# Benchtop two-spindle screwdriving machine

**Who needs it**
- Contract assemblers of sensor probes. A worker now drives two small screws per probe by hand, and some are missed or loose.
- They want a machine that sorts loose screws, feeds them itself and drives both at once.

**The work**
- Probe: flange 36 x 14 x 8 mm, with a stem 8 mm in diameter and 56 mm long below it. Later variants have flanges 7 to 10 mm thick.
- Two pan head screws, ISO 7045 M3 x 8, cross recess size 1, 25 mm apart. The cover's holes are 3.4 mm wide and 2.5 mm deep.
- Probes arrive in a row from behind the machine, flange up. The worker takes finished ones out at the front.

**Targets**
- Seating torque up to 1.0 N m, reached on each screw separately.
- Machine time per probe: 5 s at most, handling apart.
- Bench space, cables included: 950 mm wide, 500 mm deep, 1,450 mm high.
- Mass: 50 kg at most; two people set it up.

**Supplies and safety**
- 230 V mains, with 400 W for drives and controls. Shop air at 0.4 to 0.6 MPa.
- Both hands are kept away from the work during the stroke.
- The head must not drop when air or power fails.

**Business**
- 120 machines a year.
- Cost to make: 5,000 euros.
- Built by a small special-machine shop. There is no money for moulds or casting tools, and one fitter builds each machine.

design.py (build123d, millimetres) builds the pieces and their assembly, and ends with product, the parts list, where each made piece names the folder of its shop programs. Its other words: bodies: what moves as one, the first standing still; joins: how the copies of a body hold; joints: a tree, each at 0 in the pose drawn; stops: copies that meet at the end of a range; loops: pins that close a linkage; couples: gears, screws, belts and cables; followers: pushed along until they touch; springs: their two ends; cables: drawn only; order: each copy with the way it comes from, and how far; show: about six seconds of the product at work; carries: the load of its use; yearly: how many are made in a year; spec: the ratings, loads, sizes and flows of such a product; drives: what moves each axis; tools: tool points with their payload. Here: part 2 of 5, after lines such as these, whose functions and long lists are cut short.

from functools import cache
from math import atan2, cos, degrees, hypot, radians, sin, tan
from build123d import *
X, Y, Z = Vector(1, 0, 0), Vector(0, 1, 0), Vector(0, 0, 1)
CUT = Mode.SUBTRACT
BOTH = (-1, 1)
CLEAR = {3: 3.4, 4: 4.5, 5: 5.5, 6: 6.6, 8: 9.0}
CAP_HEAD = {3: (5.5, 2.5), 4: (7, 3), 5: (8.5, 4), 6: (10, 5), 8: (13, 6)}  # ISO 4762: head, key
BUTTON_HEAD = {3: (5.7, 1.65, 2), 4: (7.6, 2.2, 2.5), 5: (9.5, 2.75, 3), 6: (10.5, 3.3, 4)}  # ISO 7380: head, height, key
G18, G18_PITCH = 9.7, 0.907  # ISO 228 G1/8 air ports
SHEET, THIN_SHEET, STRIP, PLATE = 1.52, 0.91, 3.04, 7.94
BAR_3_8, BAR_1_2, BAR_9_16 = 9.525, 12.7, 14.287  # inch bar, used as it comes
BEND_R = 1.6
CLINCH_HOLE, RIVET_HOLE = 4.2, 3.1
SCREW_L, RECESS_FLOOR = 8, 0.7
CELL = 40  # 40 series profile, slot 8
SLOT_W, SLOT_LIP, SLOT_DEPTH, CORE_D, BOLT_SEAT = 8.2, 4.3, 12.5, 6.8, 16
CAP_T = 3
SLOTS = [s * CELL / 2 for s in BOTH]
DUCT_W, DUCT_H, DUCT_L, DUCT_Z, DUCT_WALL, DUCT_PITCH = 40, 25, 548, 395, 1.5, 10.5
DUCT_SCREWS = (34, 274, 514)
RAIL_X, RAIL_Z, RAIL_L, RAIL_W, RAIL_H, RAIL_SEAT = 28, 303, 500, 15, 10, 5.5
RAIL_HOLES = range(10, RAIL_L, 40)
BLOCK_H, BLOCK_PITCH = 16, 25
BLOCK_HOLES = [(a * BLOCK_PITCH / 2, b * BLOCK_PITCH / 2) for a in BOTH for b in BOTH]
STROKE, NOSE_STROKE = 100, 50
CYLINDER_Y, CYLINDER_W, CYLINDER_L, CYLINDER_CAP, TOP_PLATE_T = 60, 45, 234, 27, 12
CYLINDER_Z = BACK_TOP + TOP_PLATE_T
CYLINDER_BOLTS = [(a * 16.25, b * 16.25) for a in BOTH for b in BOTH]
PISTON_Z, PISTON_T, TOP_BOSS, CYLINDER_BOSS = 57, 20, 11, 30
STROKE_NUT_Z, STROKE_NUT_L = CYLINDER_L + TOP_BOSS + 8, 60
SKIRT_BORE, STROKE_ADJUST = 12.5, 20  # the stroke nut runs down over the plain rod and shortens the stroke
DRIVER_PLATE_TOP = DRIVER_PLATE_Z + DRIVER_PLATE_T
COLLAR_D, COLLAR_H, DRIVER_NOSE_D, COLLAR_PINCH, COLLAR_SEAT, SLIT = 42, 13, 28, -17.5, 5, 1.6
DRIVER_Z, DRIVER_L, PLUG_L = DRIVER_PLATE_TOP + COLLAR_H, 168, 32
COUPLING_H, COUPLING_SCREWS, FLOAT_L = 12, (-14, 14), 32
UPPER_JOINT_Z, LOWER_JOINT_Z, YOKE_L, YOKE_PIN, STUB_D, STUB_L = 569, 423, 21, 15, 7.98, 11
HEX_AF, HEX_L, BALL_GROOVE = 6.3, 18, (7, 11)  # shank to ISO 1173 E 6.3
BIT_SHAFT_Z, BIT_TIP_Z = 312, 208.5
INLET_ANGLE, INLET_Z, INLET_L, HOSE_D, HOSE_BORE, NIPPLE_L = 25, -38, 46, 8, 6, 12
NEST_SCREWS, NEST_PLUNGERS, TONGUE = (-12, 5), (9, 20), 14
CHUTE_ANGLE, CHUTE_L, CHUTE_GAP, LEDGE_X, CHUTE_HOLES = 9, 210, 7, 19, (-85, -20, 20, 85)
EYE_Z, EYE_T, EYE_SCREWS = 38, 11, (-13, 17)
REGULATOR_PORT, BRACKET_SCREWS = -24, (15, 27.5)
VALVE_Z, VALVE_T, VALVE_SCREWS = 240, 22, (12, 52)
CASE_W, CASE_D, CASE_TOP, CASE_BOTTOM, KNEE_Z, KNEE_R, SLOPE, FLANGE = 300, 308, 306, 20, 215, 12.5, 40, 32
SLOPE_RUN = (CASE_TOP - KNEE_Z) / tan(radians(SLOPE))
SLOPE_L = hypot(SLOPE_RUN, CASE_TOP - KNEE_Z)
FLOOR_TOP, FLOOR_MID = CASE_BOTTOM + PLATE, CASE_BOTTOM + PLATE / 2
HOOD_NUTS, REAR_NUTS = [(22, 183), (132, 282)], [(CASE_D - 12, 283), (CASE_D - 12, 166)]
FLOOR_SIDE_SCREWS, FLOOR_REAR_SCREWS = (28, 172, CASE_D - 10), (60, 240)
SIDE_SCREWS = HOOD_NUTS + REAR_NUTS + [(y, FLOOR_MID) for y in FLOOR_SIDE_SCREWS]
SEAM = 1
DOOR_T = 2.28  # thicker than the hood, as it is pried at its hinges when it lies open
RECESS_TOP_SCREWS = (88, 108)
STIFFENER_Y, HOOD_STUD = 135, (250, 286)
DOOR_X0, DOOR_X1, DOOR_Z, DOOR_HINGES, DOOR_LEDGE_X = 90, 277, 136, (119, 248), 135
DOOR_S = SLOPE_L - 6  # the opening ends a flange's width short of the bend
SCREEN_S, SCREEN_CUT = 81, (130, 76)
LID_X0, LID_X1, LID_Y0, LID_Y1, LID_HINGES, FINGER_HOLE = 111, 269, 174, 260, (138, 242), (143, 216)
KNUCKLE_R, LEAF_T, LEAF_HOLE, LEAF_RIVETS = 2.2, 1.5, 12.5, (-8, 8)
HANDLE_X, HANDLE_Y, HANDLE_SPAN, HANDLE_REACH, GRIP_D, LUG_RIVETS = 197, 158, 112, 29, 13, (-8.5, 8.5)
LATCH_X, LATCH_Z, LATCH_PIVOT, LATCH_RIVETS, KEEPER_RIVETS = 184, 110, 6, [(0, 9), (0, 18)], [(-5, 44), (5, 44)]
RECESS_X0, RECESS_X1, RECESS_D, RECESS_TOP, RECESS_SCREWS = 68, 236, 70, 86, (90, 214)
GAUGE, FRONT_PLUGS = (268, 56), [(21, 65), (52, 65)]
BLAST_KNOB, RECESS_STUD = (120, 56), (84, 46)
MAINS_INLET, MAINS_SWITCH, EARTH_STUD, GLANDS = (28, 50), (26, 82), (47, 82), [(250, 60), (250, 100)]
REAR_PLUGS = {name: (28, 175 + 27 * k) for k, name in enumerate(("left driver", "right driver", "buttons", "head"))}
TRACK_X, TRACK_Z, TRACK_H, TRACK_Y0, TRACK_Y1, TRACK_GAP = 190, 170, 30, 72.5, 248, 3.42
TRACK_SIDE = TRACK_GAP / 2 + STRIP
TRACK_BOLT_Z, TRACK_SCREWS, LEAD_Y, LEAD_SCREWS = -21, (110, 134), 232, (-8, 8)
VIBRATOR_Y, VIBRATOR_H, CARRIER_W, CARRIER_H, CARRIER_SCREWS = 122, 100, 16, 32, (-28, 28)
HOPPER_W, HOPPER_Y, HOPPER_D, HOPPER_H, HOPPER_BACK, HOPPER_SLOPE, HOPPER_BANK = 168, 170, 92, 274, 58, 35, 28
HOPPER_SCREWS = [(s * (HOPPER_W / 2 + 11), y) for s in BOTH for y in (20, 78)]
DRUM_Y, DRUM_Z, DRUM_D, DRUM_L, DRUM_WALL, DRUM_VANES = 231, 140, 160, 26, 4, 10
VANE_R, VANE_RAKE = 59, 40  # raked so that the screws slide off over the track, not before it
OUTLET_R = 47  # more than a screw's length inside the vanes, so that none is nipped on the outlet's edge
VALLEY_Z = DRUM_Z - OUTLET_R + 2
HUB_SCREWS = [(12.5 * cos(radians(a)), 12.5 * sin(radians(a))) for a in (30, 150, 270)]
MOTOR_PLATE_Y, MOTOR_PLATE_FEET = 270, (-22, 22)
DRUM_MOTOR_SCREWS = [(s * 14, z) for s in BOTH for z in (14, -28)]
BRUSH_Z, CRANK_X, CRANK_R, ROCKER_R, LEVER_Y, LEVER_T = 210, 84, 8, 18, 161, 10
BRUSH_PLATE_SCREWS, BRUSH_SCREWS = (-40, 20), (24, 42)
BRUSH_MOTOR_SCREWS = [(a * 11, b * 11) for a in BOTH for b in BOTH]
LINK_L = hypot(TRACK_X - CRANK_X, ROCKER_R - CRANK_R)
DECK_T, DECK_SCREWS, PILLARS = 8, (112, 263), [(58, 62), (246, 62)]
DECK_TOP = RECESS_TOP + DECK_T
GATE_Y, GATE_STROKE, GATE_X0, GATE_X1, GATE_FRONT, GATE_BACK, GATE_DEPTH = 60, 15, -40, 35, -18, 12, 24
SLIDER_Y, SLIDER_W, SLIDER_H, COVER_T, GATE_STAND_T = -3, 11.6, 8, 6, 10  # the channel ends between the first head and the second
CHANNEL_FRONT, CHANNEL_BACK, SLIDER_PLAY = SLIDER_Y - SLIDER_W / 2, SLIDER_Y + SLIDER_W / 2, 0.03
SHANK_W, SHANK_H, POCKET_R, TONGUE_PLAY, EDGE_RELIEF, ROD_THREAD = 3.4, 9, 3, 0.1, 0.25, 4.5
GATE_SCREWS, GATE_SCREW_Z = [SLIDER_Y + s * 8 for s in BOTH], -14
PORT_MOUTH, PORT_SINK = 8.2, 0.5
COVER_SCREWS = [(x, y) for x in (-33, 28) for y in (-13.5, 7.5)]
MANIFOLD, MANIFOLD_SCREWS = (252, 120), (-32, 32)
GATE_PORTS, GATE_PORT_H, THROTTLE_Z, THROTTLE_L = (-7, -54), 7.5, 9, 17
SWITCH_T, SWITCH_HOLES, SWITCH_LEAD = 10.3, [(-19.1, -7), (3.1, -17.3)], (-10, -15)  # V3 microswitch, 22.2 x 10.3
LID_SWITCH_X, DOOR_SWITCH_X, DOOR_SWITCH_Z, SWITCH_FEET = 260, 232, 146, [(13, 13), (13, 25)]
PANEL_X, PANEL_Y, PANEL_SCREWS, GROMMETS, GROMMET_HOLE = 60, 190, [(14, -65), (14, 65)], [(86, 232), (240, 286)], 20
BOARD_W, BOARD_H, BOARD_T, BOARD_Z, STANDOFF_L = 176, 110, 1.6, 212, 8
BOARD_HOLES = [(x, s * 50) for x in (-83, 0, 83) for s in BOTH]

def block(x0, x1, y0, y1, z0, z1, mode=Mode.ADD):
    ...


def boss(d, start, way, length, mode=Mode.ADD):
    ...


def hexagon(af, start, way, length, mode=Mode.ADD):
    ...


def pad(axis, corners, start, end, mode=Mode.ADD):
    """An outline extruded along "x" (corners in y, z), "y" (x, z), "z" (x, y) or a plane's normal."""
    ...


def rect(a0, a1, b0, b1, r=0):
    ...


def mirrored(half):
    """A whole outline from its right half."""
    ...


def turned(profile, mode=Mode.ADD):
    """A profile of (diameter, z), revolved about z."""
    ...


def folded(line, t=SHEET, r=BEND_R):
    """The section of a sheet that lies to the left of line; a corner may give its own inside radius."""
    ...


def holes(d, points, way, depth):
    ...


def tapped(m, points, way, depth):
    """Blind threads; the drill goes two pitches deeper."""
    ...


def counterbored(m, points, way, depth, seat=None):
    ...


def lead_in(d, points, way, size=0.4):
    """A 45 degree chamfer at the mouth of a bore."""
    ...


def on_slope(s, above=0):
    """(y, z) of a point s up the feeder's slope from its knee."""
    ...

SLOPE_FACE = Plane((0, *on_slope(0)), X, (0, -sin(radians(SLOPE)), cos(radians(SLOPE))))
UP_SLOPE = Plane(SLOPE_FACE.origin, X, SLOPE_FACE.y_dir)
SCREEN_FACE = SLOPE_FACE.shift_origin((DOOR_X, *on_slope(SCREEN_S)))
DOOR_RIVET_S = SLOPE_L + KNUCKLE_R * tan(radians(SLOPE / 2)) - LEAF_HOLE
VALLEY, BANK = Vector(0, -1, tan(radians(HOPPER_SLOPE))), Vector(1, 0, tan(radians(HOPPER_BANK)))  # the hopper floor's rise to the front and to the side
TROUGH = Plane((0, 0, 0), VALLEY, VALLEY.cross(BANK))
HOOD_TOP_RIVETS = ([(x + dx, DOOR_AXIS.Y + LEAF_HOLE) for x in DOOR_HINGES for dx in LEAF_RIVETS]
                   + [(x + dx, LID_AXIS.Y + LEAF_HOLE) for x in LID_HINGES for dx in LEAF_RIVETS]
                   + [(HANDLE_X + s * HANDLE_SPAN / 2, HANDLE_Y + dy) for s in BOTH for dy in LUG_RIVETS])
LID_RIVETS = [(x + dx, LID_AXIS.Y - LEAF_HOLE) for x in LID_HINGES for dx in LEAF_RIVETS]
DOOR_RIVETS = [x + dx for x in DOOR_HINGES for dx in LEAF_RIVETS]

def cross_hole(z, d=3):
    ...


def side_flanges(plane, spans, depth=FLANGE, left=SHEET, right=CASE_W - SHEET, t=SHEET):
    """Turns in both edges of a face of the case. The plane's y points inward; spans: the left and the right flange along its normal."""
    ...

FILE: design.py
def make_hood():
    edge = 2 * SHEET + BEND_R
    knee = (KNEE_R + SHEET) * tan(radians(45 - SLOPE / 2)) + 0.5
    with BuildPart() as hood:
        pad("x", folded([(CASE_D, CASE_TOP), (SLOPE_RUN, CASE_TOP), (0, KNEE_Z, KNEE_R), (0, CASE_BOTTOM)]), edge, CASE_W - edge)
        side_flanges(Plane.XY, [(FLOOR_TOP + 0.5, KNEE_Z - knee), (RECESS_TOP, KNEE_Z - knee)])
        side_flanges(UP_SLOPE, [(knee, SLOPE_L - 5)] * 2, 12)
        side_flanges(Plane((0, 0, CASE_TOP), X, Y), [(SLOPE_RUN + 5, CASE_D - 22)] * 2)
        block(RECESS_X0, CASE_W, -1, 5, 0, RECESS_TOP, CUT)
        pad("x", [(-1, DOOR_Z), (20, DOOR_Z), on_slope(DOOR_S, -10), on_slope(DOOR_S, 10), (-1, CASE_TOP)], DOOR_X0, DOOR_X1, CUT)
        pad("z", rect(LID_X0, LID_X1, LID_Y0, LID_Y1, 4), CASE_TOP - SHEET, CASE_TOP, CUT)
        holes(RIVET_HOLE, [(x, y, CASE_TOP) for x, y in HOOD_TOP_RIVETS], -Z, SHEET)
        holes(RIVET_HOLE, [(LATCH_X + x, 0, LATCH_Z + z) for x, z in LATCH_RIVETS], Y, SHEET)
        holes(CLEAR[3], [(x, 0, RECESS_TOP + DECK_T / 2) for x in DECK_SCREWS], Y, SHEET)
        holes(16.2, [(x, 0, z) for x, z in FRONT_PLUGS], Y, SHEET)  # GX16 sockets
        holes(CLINCH_HOLE, [(0, y, z) for y, z in HOOD_NUTS], X, CASE_W)
        holes(4, [(0, *HOOD_STUD)], X, edge)
    return hood.part


def make_side_panel():
    with BuildPart() as panel:
        pad("x", [(0.5, CASE_BOTTOM, 2), (CASE_D, CASE_BOTTOM, 2), (CASE_D, CASE_TOP - 0.5, 3), (SLOPE_RUN, CASE_TOP - 0.5, 3), (0.5, KNEE_Z, KNEE_R)], 0, SHEET)
        holes(CLEAR[3], [(0, y, z) for y, z in SIDE_SCREWS], X, SHEET)
    return panel.part


def make_rear_panel():
    edge, top = 2 * SHEET + BEND_R, CASE_TOP - SHEET
    with BuildPart() as panel:
        block(edge, CASE_W - edge, -SHEET, 0, CASE_BOTTOM, top)
        side_flanges(Plane((0, 0, top), X, -Z), [(0, top - FLOOR_TOP - 0.5)] * 2, 20)
        holes(CLINCH_HOLE, [(0, y - CASE_D, z) for y, z in REAR_NUTS], X, CASE_W)
        holes(CLEAR[3], [(x, 0, FLOOR_MID) for x in FLOOR_REAR_SCREWS], -Y, SHEET)
        holes(16.2, [(x, 0, z) for x, z in [*GLANDS, *REAR_PLUGS.values()]], -Y, SHEET)  # M16 glands, GX16 sockets
        holes(4, [(EARTH_STUD[0], 0, EARTH_STUD[1])], -Y, SHEET)
        with BuildSketch(Plane.XZ):
            with Locations(MAINS_INLET):
                Rectangle(27.4, 31.4)  # IEC 60320 C14 with fuse drawer
            with Locations(MAINS_SWITCH):
                Rectangle(19.2, 12.9)
            with Locations((32, 126), (110, 250)):
                with GridLocations(0, 9, 1, 7):
                    SlotOverall(40, 4)
        extrude(amount=SHEET, mode=CUT)
    return panel.part


def make_recess():
    with BuildPart() as recess:
        pad("z", folded([(RECESS_X0, SHEET + 0.3), (RECESS_X0, RECESS_D), (RECESS_X1, RECESS_D), (RECESS_X1, 0), (CASE_W - 2, 0)]), CASE_BOTTOM, RECESS_TOP - 0.5)
        block(RECESS_X0 + 12, RECESS_X1 - 12, RECESS_D, RECESS_D + SHEET, RECESS_TOP - 1, DECK_TOP - 0.5)  # screwed to the deck
        holes(40.4, [(GAUGE[0], 0, GAUGE[1])], Y, SHEET)
        holes(30.5, [(BLAST_KNOB[0], RECESS_D, BLAST_KNOB[1])], Y, SHEET)
        holes(4, [(RECESS_STUD[0], RECESS_D, RECESS_STUD[1])], Y, SHEET)
        holes(CLEAR[3], [(x, RECESS_D, FLOOR_MID) for x in RECESS_SCREWS] + [(x, RECESS_D, RECESS_TOP + DECK_T / 2) for x in RECESS_TOP_SCREWS], Y, SHEET)
    return recess.part


def make_door():
    left, right, bend = DOOR_X0 + SEAM, DOOR_X1 - SEAM, DOOR_T + BEND_R
    with BuildPart() as door:
        pad("x", folded([on_slope(DOOR_S - SEAM), (0, KNEE_Z, KNEE_R + SHEET - DOOR_T), (0, DOOR_Z + SEAM)], DOOR_T), left, right)
        for x in (left, right):
            pad(UP_SLOPE, rect(x - bend, x + bend, -1, 3), 10, DOOR_S, CUT)
        side_flanges(UP_SLOPE, [(12, DOOR_S - SEAM)] * 2, 14, left, right, DOOR_T)  # they stiffen it beside the screen
        with BuildSketch(SCREEN_FACE):
            RectangleRounded(*SCREEN_CUT, 1)
        extrude(amount=-DOOR_T, mode=CUT)
        holes(RIVET_HOLE, [(x, *on_slope(DOOR_RIVET_S)) for x in DOOR_RIVETS], -SLOPE_FACE.z_dir, DOOR_T)
        holes(RIVET_HOLE, [(LATCH_X + x, 0, LATCH_Z + z) for x, z in KEEPER_RIVETS], Y, DOOR_T)
    return door.part


def make_lid():
    with BuildPart() as lid:
        pad("z", rect(SEAM, LID_X1 - LID_X0 - SEAM, SEAM, LID_Y1 - LID_Y0 - SEAM, 3), -SHEET, 0)
        holes(20, [(FINGER_HOLE[0] - LID_X0, FINGER_HOLE[1] - LID_Y0, 0)], -Z, SHEET)
        holes(RIVET_HOLE, [(x - LID_X0, y - LID_Y0, 0) for x, y in LID_RIVETS], -Z, SHEET)
    return lid.part


def make_ledge():
    """Spot welded behind the hood for the lid and the door to shut on"""
    with BuildPart() as ledge:
        pad("z", rect(-20, 20, -12, 7, 2), -SHEET, 0)
    return ledge.part


def make_ledge_packing():
    """It sets the door's ledge back, so that the door shuts flush"""
    with BuildPart() as packing:
        pad("z", rect(-20, 20, -12, 0, 2), SHEET - DOOR_T, 0)
    return packing.part


def make_hood_stiffener():
    """An angle under the handle, which carries the whole feeder"""
    with BuildPart() as angle:
        pad("x", folded([(10, -18), (10, 0), (-10, 0)]), 7 - CASE_W / 2, CASE_W / 2 - 7)
    return angle.part


def make_deck():
    with BuildPart() as deck:
        pad("z", rect(50, 280, SHEET, RECESS_D, 2), 0, DECK_T)
        for x in (TRACK_X - GATE_STROKE, TRACK_X + GATE_STROKE):  # slots for the hoses, too narrow for a finger
            pad("z", rect(x - 5.5, x + 5.5, 40, GATE_Y + 6, 5), 0, DECK_T, CUT)
        holes(CLEAR[4], [(x, y, 0) for x, y in PILLARS] + [(TRACK_X + GATE_X0 - GATE_STAND_T / 2, GATE_Y + y, 0) for y in GATE_SCREWS], Z, DECK_T)
        tapped(3, [(x, SHEET, DECK_T / 2) for x in DECK_SCREWS], Y, 8)
        tapped(3, [(x, RECESS_D, DECK_T / 2) for x in RECESS_TOP_SCREWS], -Y, 8)
        holes(3, [(DOOR_SWITCH_X + x, y, 0) for x, y in SWITCH_FEET], Z, DECK_T)
    return deck.part


def make_pillar():
    length = RECESS_TOP - FLOOR_TOP
    with BuildPart() as pillar:
        turned([(0, 0), (BAR_1_2 - 1, 0), (BAR_1_2, 0.5), (BAR_1_2, length - 0.5), (BAR_1_2 - 1, length), (0, length)])
        tapped(4, [(0, 0, 0)], Z, 10)
        tapped(4, [(0, 0, length)], -Z, 10)
    return pillar.part


def make_board_panel():
    """It carries the board, and walls all 230 V parts off from the door, the lid and the loose screws"""
    heel, rear, top, step = FLOOR_TOP + STRIP + 2, CASE_D - 3, CASE_TOP - 3.5, CASE_TOP - 21
    wall = [(RECESS_D + 1, heel), (rear, heel), (rear, top), (STIFFENER_Y + 12, top), (STIFFENER_Y + 12, step, 2), (92, step),
            (3.5, KNEE_Z - 4), (3.5, DECK_TOP + 5), (RECESS_D + 1, DECK_TOP + 5, 2)]
    with BuildPart() as panel:
        pad("x", [(y - PANEL_Y, z - FLOOR_TOP, *r) for y, z, *r in wall], -STRIP, 0)
        pad("y", folded([(-STRIP, 12), (-STRIP, 0), (23, 0)], STRIP, 2), RECESS_D + 3 - PANEL_Y, rear - PANEL_Y)
        holes(CLEAR[4], [(x, y, 0) for x, y in PANEL_SCREWS], Z, STRIP)
        holes(CLINCH_HOLE, [(0, x, BOARD_Z - FLOOR_TOP + y) for x, y in BOARD_HOLES], -X, STRIP)
        holes(GROMMET_HOLE, [(0, y - PANEL_Y, z - FLOOR_TOP) for y, z in GROMMETS], -X, STRIP)
    return panel.part


def make_switch_bracket():
    rise = DOOR_SWITCH_Z - DECK_TOP
    with BuildPart() as bracket:
        pad("y", folded([(0, rise + 9), (0, 0), (20, 0)]), 4.5, 31)
        holes(CLEAR[3], [(x, y, 0) for x, y in SWITCH_FEET], Z, SHEET)
        holes(CLEAR[3], [(0, DOOR_T - z, rise + x) for x, z in [*SWITCH_HOLES, SWITCH_LEAD]], X, SHEET)
    return bracket.part


def make_controller_board():
    with BuildPart() as board:
        block(-BOARD_W / 2, BOARD_W / 2, -BOARD_H / 2, BOARD_H / 2, 0, BOARD_T)
        holes(3.2, [(x, y, 0) for x, y in BOARD_HOLES], Z, BOARD_T)
    return board.part


# ---------------------------------------------------------------- feeder mechanism

def make_hopper_shell():
    half = HOPPER_W / 2
    lift = SHEET + BEND_R
    with BuildPart() as shell:
        pad("z", folded([(-half, HOPPER_D), (-half, 0), (half, 0), (half, HOPPER_D)]), lift, HOPPER_H)
        pad("y", folded([(half - SHEET, 8), (half - SHEET, 0), (half + 18, 0)]), 6, HOPPER_D)
        pad("y", folded([(-half - 18, 0), (SHEET - half, 0), (SHEET - half, 8)]), 6, HOPPER_D)
        holes(CLEAR[4], [(x, y, 0) for x, y in HOPPER_SCREWS], Z, SHEET)
        block(-TRACK_SIDE - 1, TRACK_SIDE + 1, 0, SHEET, TRACK_Z - TRACK_H - 1 - FLOOR_TOP, TRACK_Z + 3.5 - FLOOR_TOP, CUT)
        holes(13, [(0, 0, BRUSH_Z - FLOOR_TOP)], Y, SHEET)
        holes(CLEAR[3], [(LID_SWITCH_X - TRACK_X + x, 0, CASE_TOP - SHEET - FLOOR_TOP + z) for x, z in [*SWITCH_HOLES, SWITCH_LEAD]], Y, SHEET)
        holes(CLEAR[4], [(x, 0, BRUSH_Z - FLOOR_TOP) for x in BRUSH_PLATE_SCREWS], Y, SHEET)
    return shell.part


def make_hopper_floor():
    """One of the two banks of a trough that falls to the outlet from the front and from both sides."""
    under = TROUGH.z_dir * -SHEET
    along, across = VALLEY * (HOPPER_BACK - SHEET + under.Y), BANK * (HOPPER_W / 2 - SHEET - under.X)
    a, b, c = [(TROUGH.x_dir.dot(p), TROUGH.y_dir.dot(p)) for p in (along, along + across, across)]
    with BuildPart() as floor:
        pad("z", [(0, 0), a, (*b, 3), c], -SHEET, 0)
    return floor.part


def make_hopper_back():
    """It covers the drum's vanes; its outlet follows the trough."""
    half, centre, lip = HOPPER_W / 2 - SHEET, DRUM_Z - FLOOR_TOP, VALLEY_Z - 1 - FLOOR_TOP
    with BuildPart() as back:
        pad("x", folded([(HOPPER_D - HOPPER_BACK - 2, HOPPER_H), (0, HOPPER_H - 32), (0, centre - DRUM_D / 2)]), -half, half)
        with BuildSketch(Plane.XZ):
            Polygon((0, lip), *mirrored([(half, lip + half * BANK.Z), (half, HOPPER_H)]), align=None)
            with Locations((0, centre)):
                Circle(OUTLET_R, mode=Mode.INTERSECT)
        extrude(amount=-SHEET, mode=CUT)
    return back.part


def make_drum():
    """A cup whose vanes carry screws up and drop them on the track."""
    with BuildPart() as drum:
        boss(DRUM_D, (0, 0, 0), Z, DRUM_L)
        with BuildSketch(Plane.XY.offset(DRUM_WALL)) as room:
            Circle(DRUM_D / 2 - DRUM_WALL)
            with PolarLocations(VANE_R, DRUM_VANES):
                Rectangle(30, DRUM_WALL, rotation=VANE_RAKE, align=(Align.MIN, Align.CENTER), mode=CUT)
            fillet([v for v in room.vertices() if hypot(v.X, v.Y) > DRUM_D / 2 - 10], 5)
        extrude(amount=DRUM_L, mode=CUT)
        holes(12, [(0, 0, 0)], Z, DRUM_WALL)
        holes(CLEAR[3], [(x, y, 0) for x, y in HUB_SCREWS], Z, DRUM_WALL)
    return drum.part


def make_drum_hub():
    with BuildPart() as hub:
        turned([(8, 3), (11.2, 3), (11.97, 2.6), (11.97, 0), (34, 0), (34, -11.5), (33, -12), (8.8, -12), (8, -11.6)])
        holes(3, [(x, y, 0) for x, y in HUB_SCREWS], -Z, 12)
        holes(4, [(0, 0, -6)], Y, 17)
    return hub.part


def make_motor_plate():
    axle = DRUM_Z - FLOOR_TOP
    with BuildPart() as plate:
        pad("y", mirrored([(32, 0), (32, axle + 24, 4)]), 0, DECK_T)
        holes(12.2, [(0, 0, axle)], Y, DECK_T)
        counterbored(4, [(x, 0, axle + z) for x, z in DRUM_MOTOR_SCREWS], Y, DECK_T)
        tapped(4, [(x, DECK_T / 2, 0) for x in MOTOR_PLATE_FEET], Z, 10)
    return plate.part


def track_slots(t):
    """They let the track be set level with the gate, and the hold-down to the screws' heads."""
    with BuildSketch(Plane.YZ) as slots:
        with Locations(*[(y - TRACK_Y0, TRACK_BOLT_Z) for y in TRACK_SCREWS]):
            SlotOverall(7, CLEAR[4], rotation=90)
    extrude(slots.sketch, t, both=True, mode=CUT)


def track_strip(t, top):
    with BuildPart() as strip:
        block(-t / 2, t / 2, 0, TRACK_Y1 - TRACK_Y0, -TRACK_H, top)
        track_slots(t)
        holes(CLEAR[3], [(-t / 2, LEAD_Y + y - TRACK_Y0, TRACK_BOLT_Z) for y in LEAD_SCREWS], X, t)
    return strip.part


def make_track_plate():
    return track_strip(STRIP, 0)


def make_track_spacer():
    return track_strip(TRACK_GAP, -12)


def make_lead_in():
    with BuildPart() as wing:
        pad("y", folded([(12, 11), (0, -1), (0, -27)], THIN_SHEET, 1), -16, 16)
        holes(CLEAR[3], [(0, y, TRACK_BOLT_Z) for y in LEAD_SCREWS], X, THIN_SHEET)
    return wing.part


def make_hold_down():
    with BuildPart() as plate:
        pad("y", folded([(-10, 3), (0, 3), (0, -28)]), 0.5, HOPPER_Y - 2 - TRACK_Y0)
        track_slots(SHEET)
    return plate.part


def make_track_carrier():
    with BuildPart() as carrier:
        block(-CARRIER_W / 2, CARRIER_W / 2, -36, 36, 0, CARRIER_H)
        counterbored(4, [(0, y, CARRIER_H) for y in CARRIER_SCREWS], -Z, CARRIER_H)
        holes(4, [(-CARRIER_W / 2, y - VIBRATOR_Y, TRACK_Z + TRACK_BOLT_Z - FLOOR_TOP - VIBRATOR_H) for y in TRACK_SCREWS], X, CARRIER_W)
    return carrier.part


def make_brush_plate():
    motor = CRANK_X - TRACK_X
    with BuildPart() as plate:
        pad("z", rect(motor - 19, 30, -20, 20, 4), 0, DECK_T)
        holes(12, [(0, 0, 0)], Z, DECK_T)
        lead_in(12, [(0, 0, DECK_T)], -Z, 0.3)
        holes(12.2, [(motor, 0, 0)], Z, DECK_T)
        counterbored(3, [(motor + x, y, DECK_T) for x, y in BRUSH_MOTOR_SCREWS], -Z, DECK_T)
        holes(4, [(x, 0, 0) for x in BRUSH_PLATE_SCREWS], Z, DECK_T)
    return plate.part


def make_brush_shaft():
    with BuildPart() as shaft:
        turned([(0, LEVER_T), (7, LEVER_T), (7.94, LEVER_T - 0.5), (7.94, -14.4), (BAR_1_2, -14.4), (BAR_1_2, -49.5), (BAR_1_2 - 1, -50), (0, -50)])
        block(3, 7, -7, 7, -50, -16, CUT)
        block(3, 7, -7, 7, 1, LEVER_T, CUT)
        holes(3, [(3, 0, -z) for z in BRUSH_SCREWS], -X, BAR_1_2)
    return shaft.part


def make_brush_crank():
    with BuildPart() as crank:
        pad("z", rect(-8, 8, -8, CRANK_R + 6, 5), 0, LEVER_T)
        holes(6, [(0, 0, 0)], Z, LEVER_T)
        lead_in(6, [(0, 0, 0)], Z)
        holes(4, [(0, CRANK_R, 0)], Z, LEVER_T)
        holes(4, [(0, 0, LEVER_T / 2)], X, 8)
    return crank.part


def make_brush_rocker():
    with BuildPart() as rocker:
        pad("z", rect(-9, 9, -9, ROCKER_R + 6, 5), 0, LEVER_T)
        holes(8, [(0, 0, 0)], Z, LEVER_T)
        lead_in(8, [(0, 0, 0)], Z)
        holes(4, [(0, ROCKER_R, 0)], Z, LEVER_T)
        holes(4, [(0, 0, LEVER_T / 2)], X, 9)
    return rocker.part


def make_brush_link():
    with BuildPart() as link:
        with BuildSketch():
            SlotCenterPoint((LINK_L / 2, 0), (0, 0), 12)
        extrude(amount=STRIP)
        holes(5.1, [(0, 0, 0), (LINK_L, 0, 0)], Z, STRIP)
    return link.part


def make_gate_body(stock=0):
    """A screw hangs by its head in the T-shaped slot until the slider has pushed it over one of the two ports."""
    ports = [(s * GATE_STROKE, 0, -GATE_DEPTH) for s in BOTH]
    with BuildPart() as gate:
        block(GATE_X0, GATE_X1, GATE_FRONT, GATE_BACK, -GATE_DEPTH, SLIDER_H)
        block(GATE_X0, GATE_X1, CHANNEL_FRONT + stock, CHANNEL_BACK - stock, stock, SLIDER_H, CUT)
        block(-3.2, 3.2, 0, GATE_BACK, stock, SLIDER_H, CUT)
        block(-SHANK_W / 2, SHANK_W / 2, 0, GATE_BACK, -SHANK_H, stock, CUT)
        block(-GATE_STROKE, GATE_STROKE, -SHANK_W / 2, SHANK_W / 2, -SHANK_H, stock, CUT)
        holes(HOSE_BORE, ports, Z, GATE_DEPTH)
        holes(HOSE_D, ports, Z, 10)
        holes(PORT_MOUTH, [(x, y, SLIDER_H) for x, y, _ in ports], -Z, SLIDER_H + PORT_SINK)
        with Locations(*[(x, y, -PORT_SINK) for x, y, _ in ports]):  # funnels take up the play of the stroke
            Cone(0, PORT_MOUTH / 2, 0.3 * PORT_MOUTH, align=(Align.CENTER, Align.CENTER, Align.MAX), mode=CUT)
        tapped(3, [(x, y, SLIDER_H) for x, y in COVER_SCREWS], -Z, 7)
        tapped(4, [(GATE_X0, y, GATE_SCREW_Z) for y in GATE_SCREWS], X, 8)
    return gate.part


def make_gate_slider(stock=0):
    """Between its two pockets a tongue fills the shank's slot, and shuts the blown port off from the track and from the other port.
    The pockets' rounded corners ease the next head back."""
    play, r, tongue = SLIDER_PLAY - stock, POCKET_R, SHANK_W / 2 - TONGUE_PLAY
    near, far = CHANNEL_FRONT + play, CHANNEL_BACK - play
    pockets = [corner for x in (GATE_STROKE, 0) for corner in ((x + r, far, 1), (x + r, -r, 2.5), (x - r, -r, 2.5), (x - r, far, 1))]
    with BuildPart() as slider:
        pad("z", [(-12, far), (-12, near), (GATE_STROKE + 12, near), (GATE_STROKE + 12, far), *pockets], play, SLIDER_H - play)
        block(r, GATE_STROKE - r, -tongue, tongue, TONGUE_PLAY - SHANK_H, play)
        for wall in (CHANNEL_FRONT, CHANNEL_BACK):  # clear of the channel's ground corners
            block(-12, GATE_STROKE + 12, wall - EDGE_RELIEF, wall + EDGE_RELIEF, -1, EDGE_RELIEF, CUT)
        tapped(4, [(-12, SLIDER_Y, SLIDER_H / 2)], X, ROD_THREAD + 1)
    return slider.part


def make_gate_cover():
    with BuildPart() as cover:
        block(GATE_X0 + 1, GATE_X1, GATE_FRONT, GATE_BACK, 0, COVER_T)
        holes(CLEAR[3], [(x, y, 0) for x, y in COVER_SCREWS], Z, COVER_T)
        holes(5, [(s * GATE_STROKE, 0, 0) for s in (-1, 0, 1)], Z, COVER_T)  # two blasts and the sensor
    return cover.part


def make_gate_stand():
    foot = DECK_TOP - TRACK_Z
    with BuildPart() as stand:
        block(-GATE_STAND_T, 0, GATE_FRONT, GATE_BACK, foot, SLIDER_H + COVER_T)
        holes(8, [(0, SLIDER_Y, SLIDER_H / 2)], -X, GATE_STAND_T)  # M8 x 1
        holes(CLEAR[4], [(0, y, GATE_SCREW_Z) for y in GATE_SCREWS], -X, GATE_STAND_T)
        tapped(4, [(-GATE_STAND_T / 2, y, foot) for y in GATE_SCREWS], Z, 10)
    return stand.part


# ---------------------------------------------------------------- standard parts

@cache
def make_fastener(kind, m, length):
    with BuildPart() as part:
        if length:
            boss(m, (0, 0, 0), -Z, length)
        if kind == "Cap screw":
            d, key = CAP_HEAD[m]
            turned([(0, 0), (d, 0), (d, 0.9 * m), (0.9 * d, m), (0, m)])
            hexagon(key, (0, 0, m), -Z, 0.55 * m, CUT)
        elif kind == "Button screw":
            d, h, key = BUTTON_HEAD[m]
            turned([(0, 0), (d, 0), (d, 0.15 * h), (0.9 * d, 0.4 * h), (0.45 * d, h), (0, h)])
            hexagon(key, (0, 0, h), -Z, 0.6 * h, CUT)
        elif kind == "Set screw":
            hexagon(m / 2, (0, 0, 0), -Z, m / 2, CUT)
        elif kind == "Rivet":
            for z, s in ((0, 1), (-length, -1)):
                turned([(0, z), (5.2, z), (4.2, z + s), (2, z + s * 1.7), (0, z + s * 1.8)])
        else:
            hexagon(5.5, (0, 0, 0), Z, 0.8 * m)
            boss(5.2, (0, 0, 0), Z, 4)
            holes(m, [(0, 0, 0)], Z, 2 * m)
    return part.part


def make_pan_screw():
    """What the machine drives: ISO 7045 M3 x 8, recess PH1."""
    with BuildPart() as screw:
        turned([(0, -SCREW_L), (3, -SCREW_L), (3, 0), (5.6, 0), (5.6, 1.1), (3.2, 2.4), (0, 2.4)])
        for way in "xy":
            pad(way, mirrored([(0.5, RECESS_FLOOR), (1.5, 2.4)]), -0.45, 0.45, CUT)
    return screw.part


def make_thin_nut(m, af, h):
    with BuildPart() as nut:
        hexagon(af, (0, 0, 0), Z, h)
        holes(m, [(0, 0, 0)], Z, h)
    return nut.part


def make_flange_nut():
    with BuildPart() as nut:
        hexagon(7, (0, 0, 0), Z, 4.5)
        turned([(0, 0), (10, 0), (10, 0.8), (6.8, 1.6), (0, 1.6)])
        holes(4, [(0, 0, 0)], Z, 4.5)
    return nut.part


def make_ring(bore, d, h):
    with BuildPart() as ring:
        turned(rect(bore, d, 0, h))
    return ring.part


@cache
def make_pin(d, length):
    with BuildPart() as pin:
        turned([(0, 0), (0.8 * d, 0), (d, 0.1 * d), (d, length - 0.1 * d), (0.8 * d, length), (0, length)])
    return pin.part


def make_spring_pin():
    with BuildPart() as pin:
        turned([(1.8, 0), (2.6, 0), (3, 0.6), (3, 15.4), (2.6, 16), (1.8, 16)])
    return pin.part


def make_clinch_nut():
    with BuildPart() as nut:
        turned([(3, -0.9), (CLINCH_HOLE, -0.9), (CLINCH_HOLE, 0), (6.3, 0), (6.3, 1.5), (3, 1.5)])
    return nut.part


def make_shoulder_screw():
    with BuildPart() as screw:
        turned([(0, -7), (4, -7), (4, 0), (5, 0), (5, 4), (9, 4), (9, 8), (0, 8)])
        hexagon(3, (0, 0, 8), -Z, 2.5, CUT)
    return screw.part


def make_buffer(d, h, m, stud):
    """A rubber foot or pad on z = 0, its stud pointing down."""
    with BuildPart() as foot:
        turned([(0, -stud), (m, -stud), (m, 0), (d, 0), (0.8 * d, h, 1.5), (0, h)])
    return foot.part


@cache
def make_slot_nut(m, length):
    """The profile's face is z = 0, and the slot runs along y."""
    with BuildPart() as nut:
        pad("y", mirrored([(4, -1), (4, -SLOT_LIP), (8, -SLOT_LIP), (8, -8), (4.5, -11.5)]) if m < 8 else
            mirrored([(9.5, -SLOT_LIP), (9.5, -7), (5, -11.5)]), -length / 2, length / 2)
        holes(m, [(0, 0, 0)], -Z, SLOT_DEPTH)
    return nut.part


@cache
def make_slot_cover(length):
    w = SLOT_W / 2
    with BuildPart() as cover:
        pad("y", mirrored([(4.4, 0.6), (5, 0), (w, 0), (w, -SLOT_LIP), (w + 0.3, -SLOT_LIP), (w - 0.2, -6.5), (w - 0.7, -6.5), (w - 0.7, -0.3)]), 0, length)
    return cover.part


def make_end_cap():
    with BuildPart() as cap:
        pad("z", rect(-CELL, CELL, -CELL / 2, CELL / 2, 2), 0, CAP_T)
        for x in SLOTS:
            boss(CORE_D + 0.06, (x, 0, 0), -Z, 8)
    return cap.part


def make_duct():
    w, t, h = DUCT_W / 2, DUCT_WALL, DUCT_H - DUCT_WALL
    with BuildPart() as duct:
        pad("z", mirrored([(w, 0), (w, h - 4), (w - 2, h - 3), (w - 2, h - 1), (w - 1.5, h - 1), (w - 1.5, h), (w - 3.5, h), (w - 3.5, h - 4), (w - t, h - 5), (w - t, t)]), 0, DUCT_L)
        with BuildSketch(Plane.YZ):
            with Locations((11, DUCT_L / 2)):
                with GridLocations(0, DUCT_PITCH, 1, int(DUCT_L / DUCT_PITCH)):
                    Rectangle(14, 4.5)
        extrude(amount=w, both=True, mode=CUT)
        holes(CLEAR[5], [(0, 0, z) for z in DUCT_SCREWS], Y, t)
    return duct.part


def make_duct_lid():
    w, h = DUCT_W / 2, DUCT_H - DUCT_WALL
    with BuildPart() as lid:
        pad("z", mirrored([(w - 1.5, h), (w - 1.5, h - 1), (w - 2, h - 1), (w - 1.3, h - 3), (w, h - 3), (w, DUCT_H)]), 0, DUCT_L)
    return lid.part


def make_guide_rail():
    w = RAIL_W / 2
    with BuildPart() as rail:
        pad("z", mirrored([(w, 0), (w, -6), (w - 1.2, -7.2), (w, -8.4), (w, -RAIL_H)]), 0, RAIL_L)
        holes(3.5, [(0, 0, z) for z in RAIL_HOLES], -Y, RAIL_H)
        holes(6, [(0, -RAIL_SEAT, z) for z in RAIL_HOLES], -Y, RAIL_H)
    return rail.part


def make_guide_block():
    w = RAIL_W / 2 + 0.03
    with BuildPart() as runner:
        pad("z", mirrored([(16, -BLOCK_H), (16, -4), (w, -4), (w, -6), (w - 1.2, -7.2), (w, -8.4), (w, -RAIL_H - 0.05)]), -29.4, 29.4)
        holes(3, [(x, -BLOCK_H, z) for x, z in BLOCK_HOLES], Y, 4)
    return runner.part

# ---------------------------------------------------------------- air parts

def make_cylinder_barrel():
    w = CYLINDER_W / 2 - 0.5
    with BuildPart() as barrel:
        with BuildSketch(Plane.XY.offset(CYLINDER_CAP)):
            Circle(w - 2.5)
            with Locations(*CYLINDER_BOLTS):
                RectangleRounded(11.5, 11.5, 4)
        extrude(amount=CYLINDER_L - 2 * CYLINDER_CAP)
        boss(22, (0, 0, CYLINDER_CAP - 6), Z, CYLINDER_L - 2 * CYLINDER_CAP + 12)
        holes(12.1, [(0, 0, 0)], Z, CYLINDER_L)
        holes(32, [(0, 0, PISTON_Z - 1)], Z, STROKE + PISTON_T + 1)
    return barrel.part


def make_cylinder_cap():
    w = CYLINDER_W / 2
    with BuildPart() as cap:
        pad("z", rect(-w, w, -w, w, 3), 0, CYLINDER_CAP)
        turned([(0, 0), (CYLINDER_BOSS, 0), (CYLINDER_BOSS, 1 - TOP_BOSS), (CYLINDER_BOSS - 2, -TOP_BOSS), (0, -TOP_BOSS)])
        holes(12.1, [(0, 0, -TOP_BOSS)], Z, CYLINDER_CAP + TOP_BOSS)
        holes(6, [(x, y, 0) for x, y in CYLINDER_BOLTS], Z, 16)
        holes(G18, [(w, 0, CYLINDER_CAP / 2)], -X, 8)
        holes(22, [(0, 0, CYLINDER_CAP)], -Z, 6)
    return cap.part


def make_piston_rod():
    tip = DRIVER_PLATE_TOP + COUPLING_H + FLOAT_L - 12 - CYLINDER_Z
    top = STROKE_NUT_Z
    with BuildPart() as piston:
        turned([(0, tip), (10, tip), (10, tip + 22), (12, tip + 22), (12, PISTON_Z), (31.9, PISTON_Z), (31.9, PISTON_Z + PISTON_T),
                (12, PISTON_Z + PISTON_T), (12, top), (10, top), (10, top + 113, 2), (0, top + 113)])
    return piston.part


def make_stroke_nut():
    with BuildPart() as nut:
        turned([(10, 0), (26, 0), (26, 50), (23, 52), (10, 52)])
        hexagon(19, (0, 0, 52), Z, STROKE_NUT_L - 52)
        holes(10, [(0, 0, 0)], Z, STROKE_NUT_L)
        holes(SKIRT_BORE, [(0, 0, 0)], Z, STROKE_ADJUST)
    return nut.part


def make_floating_joint():
    with BuildPart() as joint:
        turned([(0, -11), (10, -11), (10, 0), (26, 0), (26, 18), (22, 21), (0, 21)])
        hexagon(17, (0, 0, 21), Z, FLOAT_L - 21)
        holes(10, [(0, 0, FLOAT_L)], -Z, 14)
    return joint.part


def make_speed_valve():
    """An elbow with a needle; its tube leaves along +y."""
    with BuildPart() as valve:
        turned([(0, -6), (G18, -6), (G18, 0), (14, 0), (14, 16), (6, 16), (6, 20), (10, 20), (10, 24), (0, 24)])
        boss(11, (0, 0, 9), Y, 20)
        holes(6, [(0, 20, 9)], -Y, 10)
    return valve.part


def make_push_fitting(thread, d, tube):
    with BuildPart() as fitting:
        turned([(0, -4), (thread, -4), (thread, 0), (d - 2, 0), (d - 2, 14), (d, 14), (d, 16), (0, 16)])
        hexagon(d - 1, (0, 0, 0), Z, 6)
        holes(tube, [(0, 0, 16)], -Z, 10)
        holes(tube / 2, [(0, 0, 16)], -Z, 20)
    return fitting.part


def make_throttle():
    """An M5 elbow with a needle; its tube leaves along +y."""
    with BuildPart() as valve:
        turned([(0, -3.5), (5, -3.5), (5, 0), (8, 0), (8, 4), (9.6, 4), (9.6, 15), (3, 15), (3, 19), (6, 19), (6, 23), (0, 23)])
        hexagon(8.5, (0, 0, 0), Z, 3.5)
        boss(9, (0, 0, THROTTLE_Z), Y, THROTTLE_L)
        holes(4, [(0, THROTTLE_L, THROTTLE_Z)], -Y, 10)
        holes(2.2, [(0, 0, THROTTLE_Z)], Y, THROTTLE_L)
        holes(2.5, [(0, 0, -3.5)], Z, THROTTLE_Z + 5)
    return valve.part


def make_check_valve():
    with BuildPart() as valve:
        turned([(6, -23), (13, -23), (13, -20), (11, -20), (16, -15), (16, 15), (11, 20), (13, 20), (13, 23), (6, 23)])
        boss(10, (0, 6, 0), Y, 12)
        holes(4, [(0, 18, 0)], -Y, 8)  # pilot port
    return valve.part


def make_pilot_tee():
    """Its stem plugs into a speed valve; the 6 mm tube comes in along +x and the pilot tube goes on."""
    with BuildPart() as tee:
        boss(6, (0, 0, -10), Z, 18)
        boss(11, (-15, 0, 8), X, 30)
        holes(3, [(0, 0, -10)], Z, 18)
        holes(4, [(15, 0, 8)], -X, 30)
        holes(6, [(-15, 0, 8)], X, 10)
    return tee.part


def make_reed_switch():
    """Its clip grips a corner rib of the barrel."""
    with BuildPart() as switch:
        pad("z", [(-2, 5.75), (5.75, 5.75, 4), (5.75, -2), (11, -2), (11, 8, 2), (-2, 8)], -11, 11)
    return switch.part


def make_regulator():
    with BuildPart() as unit:
        pad("z", rect(-20, 20, -20, 20, 5), -44, 0)
        turned([(0, 0), (30, 0), (30, 11), (28, 11), (26, 45, 3), (0, 45)])
        turned([(0, -44), (36, -44), (34, -105, 10), (10, -105), (10, -118), (0, -118)])
        for way in (Y, -Y, -X):
            holes(G18, [way * 20 + Z * REGULATOR_PORT], -way, 8)
    return unit.part


def make_blast_regulator():
    with BuildPart() as unit:
        pad("z", rect(-20, 20, -20, 20, 5), -36, 0)
        turned([(0, 0), (30, 0), (30, 11), (28, 11), (26, 45, 3), (0, 45)])
        holes(4, [(s * 10, 20, -12) for s in BOTH], -Y, 10)
    return unit.part


def make_regulator_gauge():
    with BuildPart() as gauge:
        turned([(0, -6), (G18, -6), (G18, 0), (14, 0), (14, 5), (30, 5), (30, 19), (27, 19), (27, 18), (0, 18)])
    return gauge.part


def make_shutoff_valve():
    with BuildPart() as valve:
        turned([(0, -6), (G18, -6), (G18, 0), (16, 0), (16, 48), (0, 48)])
        boss(19, (0, 0, 28), Y, 22)
        pad("y", rect(-4, 4, 10, 46, 3), 22, 30)
        holes(8, [(0, 0, 48)], -Z, 10)
    return valve.part


def make_slide_valve():
    with BuildPart() as valve:
        pad("z", rect(-18, 18, 0, VALVE_T, 2), 0, 72)
        pad("z", rect(-14, 14, 1, VALVE_T - 1, 2), 72, 80)
        pad("z", rect(-19, 19, 0.7, VALVE_T, 3), 80, 114)
        boss(12, (0, VALVE_T / 2, 114), Z, 3)
        holes(CLEAR[5], [(0, 0, z) for z in VALVE_SCREWS], Y, VALVE_T)
        holes(6, [(18, VALVE_T / 2, z) for z in (24, 42)], -X, 8)
        holes(8, [(-18, VALVE_T / 2, 33)], X, 8)
    return valve.part


def make_valve_manifold():
    with BuildPart() as manifold:
        block(-25, 25, -38, 38, 0, 18)
        for y in (-18, 0, 18):
            block(-25, 25, y - 7.5, y + 7.5, 18, 45)
            block(2, 25, y - 7, y + 7, 45, 70)
            holes(4, [(x, y, 45) for x in (-18, -7)], -Z, 8)
        holes(CLEAR[4], [(0, y, 0) for y in MANIFOLD_SCREWS], Z, 18)
        holes(8, [(s * 15, 32, 18) for s in BOTH], -Z, 8)
        holes(4, [(s * 15, -32, 18) for s in BOTH], -Z, 8)  # to the blast regulator, and back to the two blast valves' own gallery
        holes(4, [(14, -38, 9)], Y, 8)
    return manifold.part


def make_gate_cylinder():
    with BuildPart() as cylinder:
        turned([(4.1, 10), (8, 10), (8, 0), (14, 0), (14, -14), (11, -14), (11, -48), (14, -48), (14, -60), (0, -60),
                (0, -26 - GATE_STROKE), (10, -26 - GATE_STROKE), (10, -20), (4.1, -20)])
        for z in GATE_PORTS:
            boss(9, (0, 4, z), Y, GATE_PORT_H - 4)
        holes(5, [(0, GATE_PORT_H, z) for z in GATE_PORTS], -Y, 4.5)
    return cylinder.part


def make_gate_piston():
    reach = GATE_STAND_T - GATE_X0 - 12 + ROD_THREAD
    with BuildPart() as piston:
        turned([(0, reach), (4, reach), (4, -20), (9.9, -20), (9.9, -26), (0, -26)])
    return piston.part


def make_panel_gauge():
    with BuildPart() as gauge:
        turned([(0, 6), (39, 6), (39, 8), (37, 8), (37, 10), (43, 10), (46, 7), (46, 0), (40, 0), (40, -SHEET), (41.2, -SHEET), (40, -6), (40, -20), (10, -20), (10, -30), (0, -30)])
        holes(5, [(0, 0, -30)], Z, 6)
    return gauge.part


def make_gauge_dial():
    with BuildPart() as dial:
        boss(39, (0, 0, 6), Z, 2)
        with BuildSketch(Plane.XY.offset(8)):
            with PolarLocations(16, 11, -45, 270, endpoint=True):
                Rectangle(4, 0.8)
        extrude(amount=-0.3, mode=CUT)
        pad("z", [(-5, -3), (-3, -5), (10, 10)], 8, 8.6)
    return dial.part


# ---------------------------------------------------------------- screwdrivers and joints

def make_driver_housing():
    sections = [(54, 34, 16.5), (75, 35, 16), (100, 38, 15), (125, 40, 14), (148, 40, 14), (160, 36, 14), (DRIVER_L - 3, 25, 11.5)]  # z, width, corner
    ribs = [point for z in range(8, 52, 5) for point in ((34, z), (32.4, z + 0.8), (32.4, z + 1.4), (34, z + 2.2))]
    with BuildPart() as housing:
        for z, width, corner in sections:
            with BuildSketch(Plane.XY.offset(z)):
                RectangleRounded(width, width, corner)
        loft()
        turned([(0, 0), (36, 0), (36, 4), *ribs, (33.6, 54), (0, 54)])
        boss(20, (0, 0, DRIVER_L - 4), Z, 4)
        pad("y", [(-15, 128), (-22, 126, 2), (-23.5, 100), (-22, 76, 2), (-15, 76)], -7, 7)  # start lever
        pad("x", rect(-6, 6, 135, 154, 2), -21.5, -15)  # reversing switch
        holes(4.5, [(0, -22, 116), (0, -20, 159)], Y, 6)
        for z in range(138, 153, 3):
            block(-22, -21, -6, 6, z - 0.6, z + 0.6, CUT)
        holes(DRIVER_NOSE_D, [(0, 0, 0)], Z, 112)
    return housing.part


def make_driver_gearcase():
    """Torque nut, clutch and ring gear."""
    with BuildPart() as case:
        turned([(8.1, -48), (22, -48), (DRIVER_NOSE_D - 1, -44), (DRIVER_NOSE_D - 1, -27), (DRIVER_NOSE_D, -26), (DRIVER_NOSE_D, 45), (22, 45), (22, 15), (8.1, 15)])
    return case.part


def make_driver_stator():
    with BuildPart() as stator:
        turned([(4.1, 45), (DRIVER_NOSE_D, 45), (DRIVER_NOSE_D, 112), (4.1, 112), (4.1, 106), (16.6, 106), (16.6, 51), (4.1, 51)])
    return stator.part


def make_driver_rotor():
    with BuildPart() as rotor:
        turned([(0, 36), (6, 36), (6, 44), (4, 44), (4, 51.2), (16, 51.2), (16, 105.8), (4, 105.8), (4, 111), (0, 111)])
    return rotor.part


def make_driver_spindle():
    """Planet carrier, output shaft and quick chuck, to ISO 1173 F 6.3."""
    mouth = UPPER_JOINT_Z + YOKE_L - DRIVER_Z
    with BuildPart() as spindle:
        turned([(0, mouth), (10, mouth), (10, mouth + 10), (14, mouth + 12), (14, -48.2), (8, -48.2), (8, 15.2), (21, 15.2), (21, 35.5), (0, 35.5)])
        hexagon(6.35, (0, 0, mouth), Z, HEX_L, CUT)
        with Locations((0, 3.7, mouth + 9.9)):
            Sphere(1.1)
    return spindle.part


def make_round_plug():
    """GX16 plug on its socket's flange."""
    with BuildPart() as plug:
        turned([(0, 0), (19, 0), (19, 2), (16, 2), (16, 4), (18, 4), (18, 12), (15, 13), (14, 24), (12, 25), (12, PLUG_L), (7, PLUG_L), (7, 26), (0, 26)])
        block(-8, 8, -2, 2, 26, 31)
        holes(7, [(0, 0, 26)], Z, 6)
    return plug.part


def make_front_plug():
    with BuildPart() as plug:
        add(make_round_plug())
        boss(16, (0, 0, 0), -Z, 12)
    return plug.part


def make_joint_yoke():
    with BuildPart() as yoke:
        pad("x", [(-3.5, 7), (-3.5, -3.5, 3.4), (3.5, -3.5, 3.4), (3.5, 7), (8, 8), (8, YOKE_L), (-8, YOKE_L), (-8, 8)], -8, 8)
        boss(15.9, (0, 0, -4), Z, YOKE_L + 4, Mode.INTERSECT)
        block(-4.5, 4.5, -8, 8, -4, 7, CUT)
        holes(4.05, [(-8, 0, 0)], X, 16)
        holes(8, [(0, 0, YOKE_L)], -Z, STUB_L + 1)
        lead_in(8, [(0, 0, YOKE_L)], -Z, 0.3)
        cross_hole(YOKE_PIN)
    return yoke.part


def make_joint_cross():
    with BuildPart() as cross:
        Box(8.9, 8.9, 8)
        boss(4, (-7.5, 0, 0), X, 15)
        boss(4, (0, -7.5, 0), Y, 15)
    return cross.part


def make_bit():
    tip = BIT_TIP_Z - BIT_SHAFT_Z
    with BuildPart() as bit:
        turned([(0, 7), (4, 7), (4, tip + 3), (1, tip), (0, tip)])
        hexagon(5.5, (0, 0, 0), -Z, 5)
        for a in BOTH:
            for b in BOTH:
                block(a * 0.4, a * 2, b * 0.4, b * 2, tip, tip + 3, CUT)
    return bit.part


# ---------------------------------------------------------------- sensors, electrics and case fittings

def make_ring_sensor():
    """The hose runs along x through its eye."""
    with BuildPart() as sensor:
        pad("x", [(-17, 14, 6), (-17, -26, 4), (-10, -36, 3), (10, -36, 3), (17, -26, 4), (17, 14, 6)], -11, 11)
        holes(HOSE_D, [(-11, 0, 0)], X, 22)
        boss(6, (0, 0, -36), -Z, 6)
        boss(9, (0, -16, 3), -Y, 2.5)  # its clamp screw
    return sensor.part


def make_light_barrier():
    with BuildPart() as eye:
        pad("x", rect(-18, 26, -10, 10, 3), -EYE_T / 2, EYE_T / 2)
        holes(3.2, [(-EYE_T / 2, y, 0) for y in EYE_SCREWS], X, EYE_T)
    return eye.part


def make_amplifier():
    with BuildPart() as amplifier:
        pad("x", rect(8, 92, -40, -1, 2), -12, 0)
        block(-12, -11, 18, 92, -32, -18, CUT)
        holes(3, [(-12, 12, z) for z in (-15, -24, -33)], X, 4)
        holes(CLEAR[4], [(-12, y, -TONGUE / 2) for y in CHUTE_HOLES[2:]], X, 12)
    return amplifier.part


def make_screen_case():
    w, h = SCREEN_CUT[0] / 2, SCREEN_CUT[1] / 2
    with BuildPart() as case:
        pad("z", rect(-73, 73, -43, 43, 6), 0, 8)
        chamfer(case.edges().group_by(Axis.Z)[-1], 3)
        pad("z", rect(-67, 67, -37, 37, 2), 7.5, 8, CUT)
        pad("z", rect(0.2 - w, w - 0.2, 0.2 - h, h - 0.2, 2), -26, 0)
        for s in BOTH:
            pad("y", [(s * (w - 1), -DOOR_T), (s * (w + 0.6), -DOOR_T), (s * (w - 1), -10)], -12, 12)
    return case.part


def make_screen_foil():
    with BuildPart() as foil:
        pad("z", rect(-67, 67, -37, 37, 2), 7.5, 8)
        block(-50, 48, -26, 30, 7, 8, CUT)
        holes(2.5, [(58, y, 7.5) for y in (-16, -4, 8)], Z, 1)
    return foil.part


def make_screen_glass():
    with BuildPart() as glass:
        block(-50, 48, -26, 30, 7.5, 7.9)
    return glass.part


def leaf(side, knuckles):
    pad("z", rect(-14, 14, side * 2.6, side * 15.5, 1), -KNUCKLE_R, LEAF_T - KNUCKLE_R)
    for x0, x1 in knuckles:
        boss(2 * KNUCKLE_R - 0.2, (x0, 0, 0), X, x1 - x0)
        block(x0, x1, 0, side * 4, -KNUCKLE_R, LEAF_T - KNUCKLE_R)
    holes(RIVET_HOLE, [(x, side * LEAF_HOLE, 0) for x in LEAF_RIVETS], -Z, KNUCKLE_R)


def make_fixed_leaf():
    with BuildPart() as hinge:
        leaf(1, [(-14, -6), (6, 14)])
        boss(2, (-14, 0, 0), X, 28)
    return hinge.part


def make_moving_leaf():
    with BuildPart() as hinge:
        leaf(-1, [(-5.9, 5.9)])
        holes(2.1, [(-14, 0, 0)], X, 28)
    return hinge.part


def make_handle_lug():
    with BuildPart() as lug:
        pad("z", rect(-8, 8, -12.5, 12.5, 4), 0, LEAF_T)
        pad("x", mirrored([(5, 0), (5, GRIP_D / 2 + 5, 4.5)]), -6, 6)
        holes(5.1, [(-6, 0, GRIP_D / 2)], X, 12)
        holes(RIVET_HOLE, [(0, y, 0) for y in LUG_RIVETS], Z, LEAF_T)
    return lug.part


def make_handle_bail():
    a, b = HANDLE_SPAN / 2 + 6, HANDLE_SPAN / 2 - 9
    with BuildPart() as bail:
        with BuildLine():
            FilletPolyline((-a, 0), (-b, 0), (-b, -HANDLE_REACH), (b, -HANDLE_REACH), (b, 0), (a, 0), radius=3)
        with BuildSketch(Plane.YZ.offset(-a)):
            Circle(2.5)
        sweep()
    return bail.part


def make_handle_grip():
    with BuildPart() as grip:
        turned([(5, -42), (GRIP_D, -42, 2), (GRIP_D, 42, 2), (5, 42)])
    return grip.part


def make_latch_base():
    with BuildPart() as base:
        pad("y", rect(-7, 7, -6, 23, 2), -LEAF_T, 0)
        pad("x", [(0, -4), (-LATCH_PIVOT - 2.5, -2.5, 2), (-LATCH_PIVOT - 2.5, 2.5, 2), (0, 4)], -5, 5)
        boss(2.5, (-8, -LATCH_PIVOT, 0), X, 16)
        holes(RIVET_HOLE, [(x, 0, z) for x, z in LATCH_RIVETS], -Y, LEAF_T)
    return base.part


def make_latch_lever():
    with BuildPart() as lever:
        pad("x", [(2.5, -3, 2), (-5, -5), (-6, 12), (-3.5, 26), (1, 26)], -7.5, 7.5)
        block(-5.1, 5.1, -3.8, 3, -6, 22, CUT)
        holes(2.6, [(-8, 0, 0)], X, 16)
        pad("y", rect(-7.5, 7.5, 23, 39, 3), -2, 0)
        pad("y", rect(-5.5, 5.5, 26, 37, 1), -2, 0, CUT)
    return lever.part


def make_latch_keeper():
    with BuildPart() as keeper:
        pad("y", rect(-9, 9, 31, 48, 3), -LEAF_T, 0)
        pad("x", [(0, 33), (-9, 34), (-9, 36.4), (-LATCH_PIVOT, 36.95), (0, 36.95)], -4, 4)
        holes(RIVET_HOLE, [(x, 0, z) for x, z in KEEPER_RIVETS], -Y, LEAF_T)
    return keeper.part


def snap_body(w, h, depth):
    """The part of a panel fitting behind the sheet, with a barb on each side."""
    block(-w / 2, w / 2, -h / 2, h / 2, -depth, 0)
    for s in BOTH:
        pad("y", [(s * w / 2, -SHEET), (s * (w / 2 + 0.6), -SHEET), (s * w / 2, -8)], -3, 3)


def make_mains_switch():
    with BuildPart() as switch:
        snap_body(19, 12.7, 11)
        block(-10.5, 10.5, -7.5, 7.5, 0, 2)
        pad("y", [(-8.3, 2), (8.3, 2), (8.3, 5), (0, 3)], -5, 5)
        pad("z", rect(-8, 8, -5.5, 5.5, 2), -17, -11)  # the boot over its terminals
    return switch.part


def make_mains_inlet():
    with BuildPart() as inlet:
        snap_body(27.2, 31.2, 24)
        pad("z", rect(-15.5, 15.5, -17.5, 17.5, 2), 0, 3)
        pad("z", mirrored([(12, -4), (12, 7), (7, 12)]), -14, 3, CUT)
        pad("z", rect(-12, 12, -13, 13, 3), -32, -24)  # the boot over its terminals
    return inlet.part


def make_stop_button():
    with BuildPart() as button:
        turned([(0, -36), (22, -36), (22, 0), (29, 0), (29, 8), (18, 8), (18, 14), (36, 14), (36, 24, 6), (0, 24)])
    return button.part
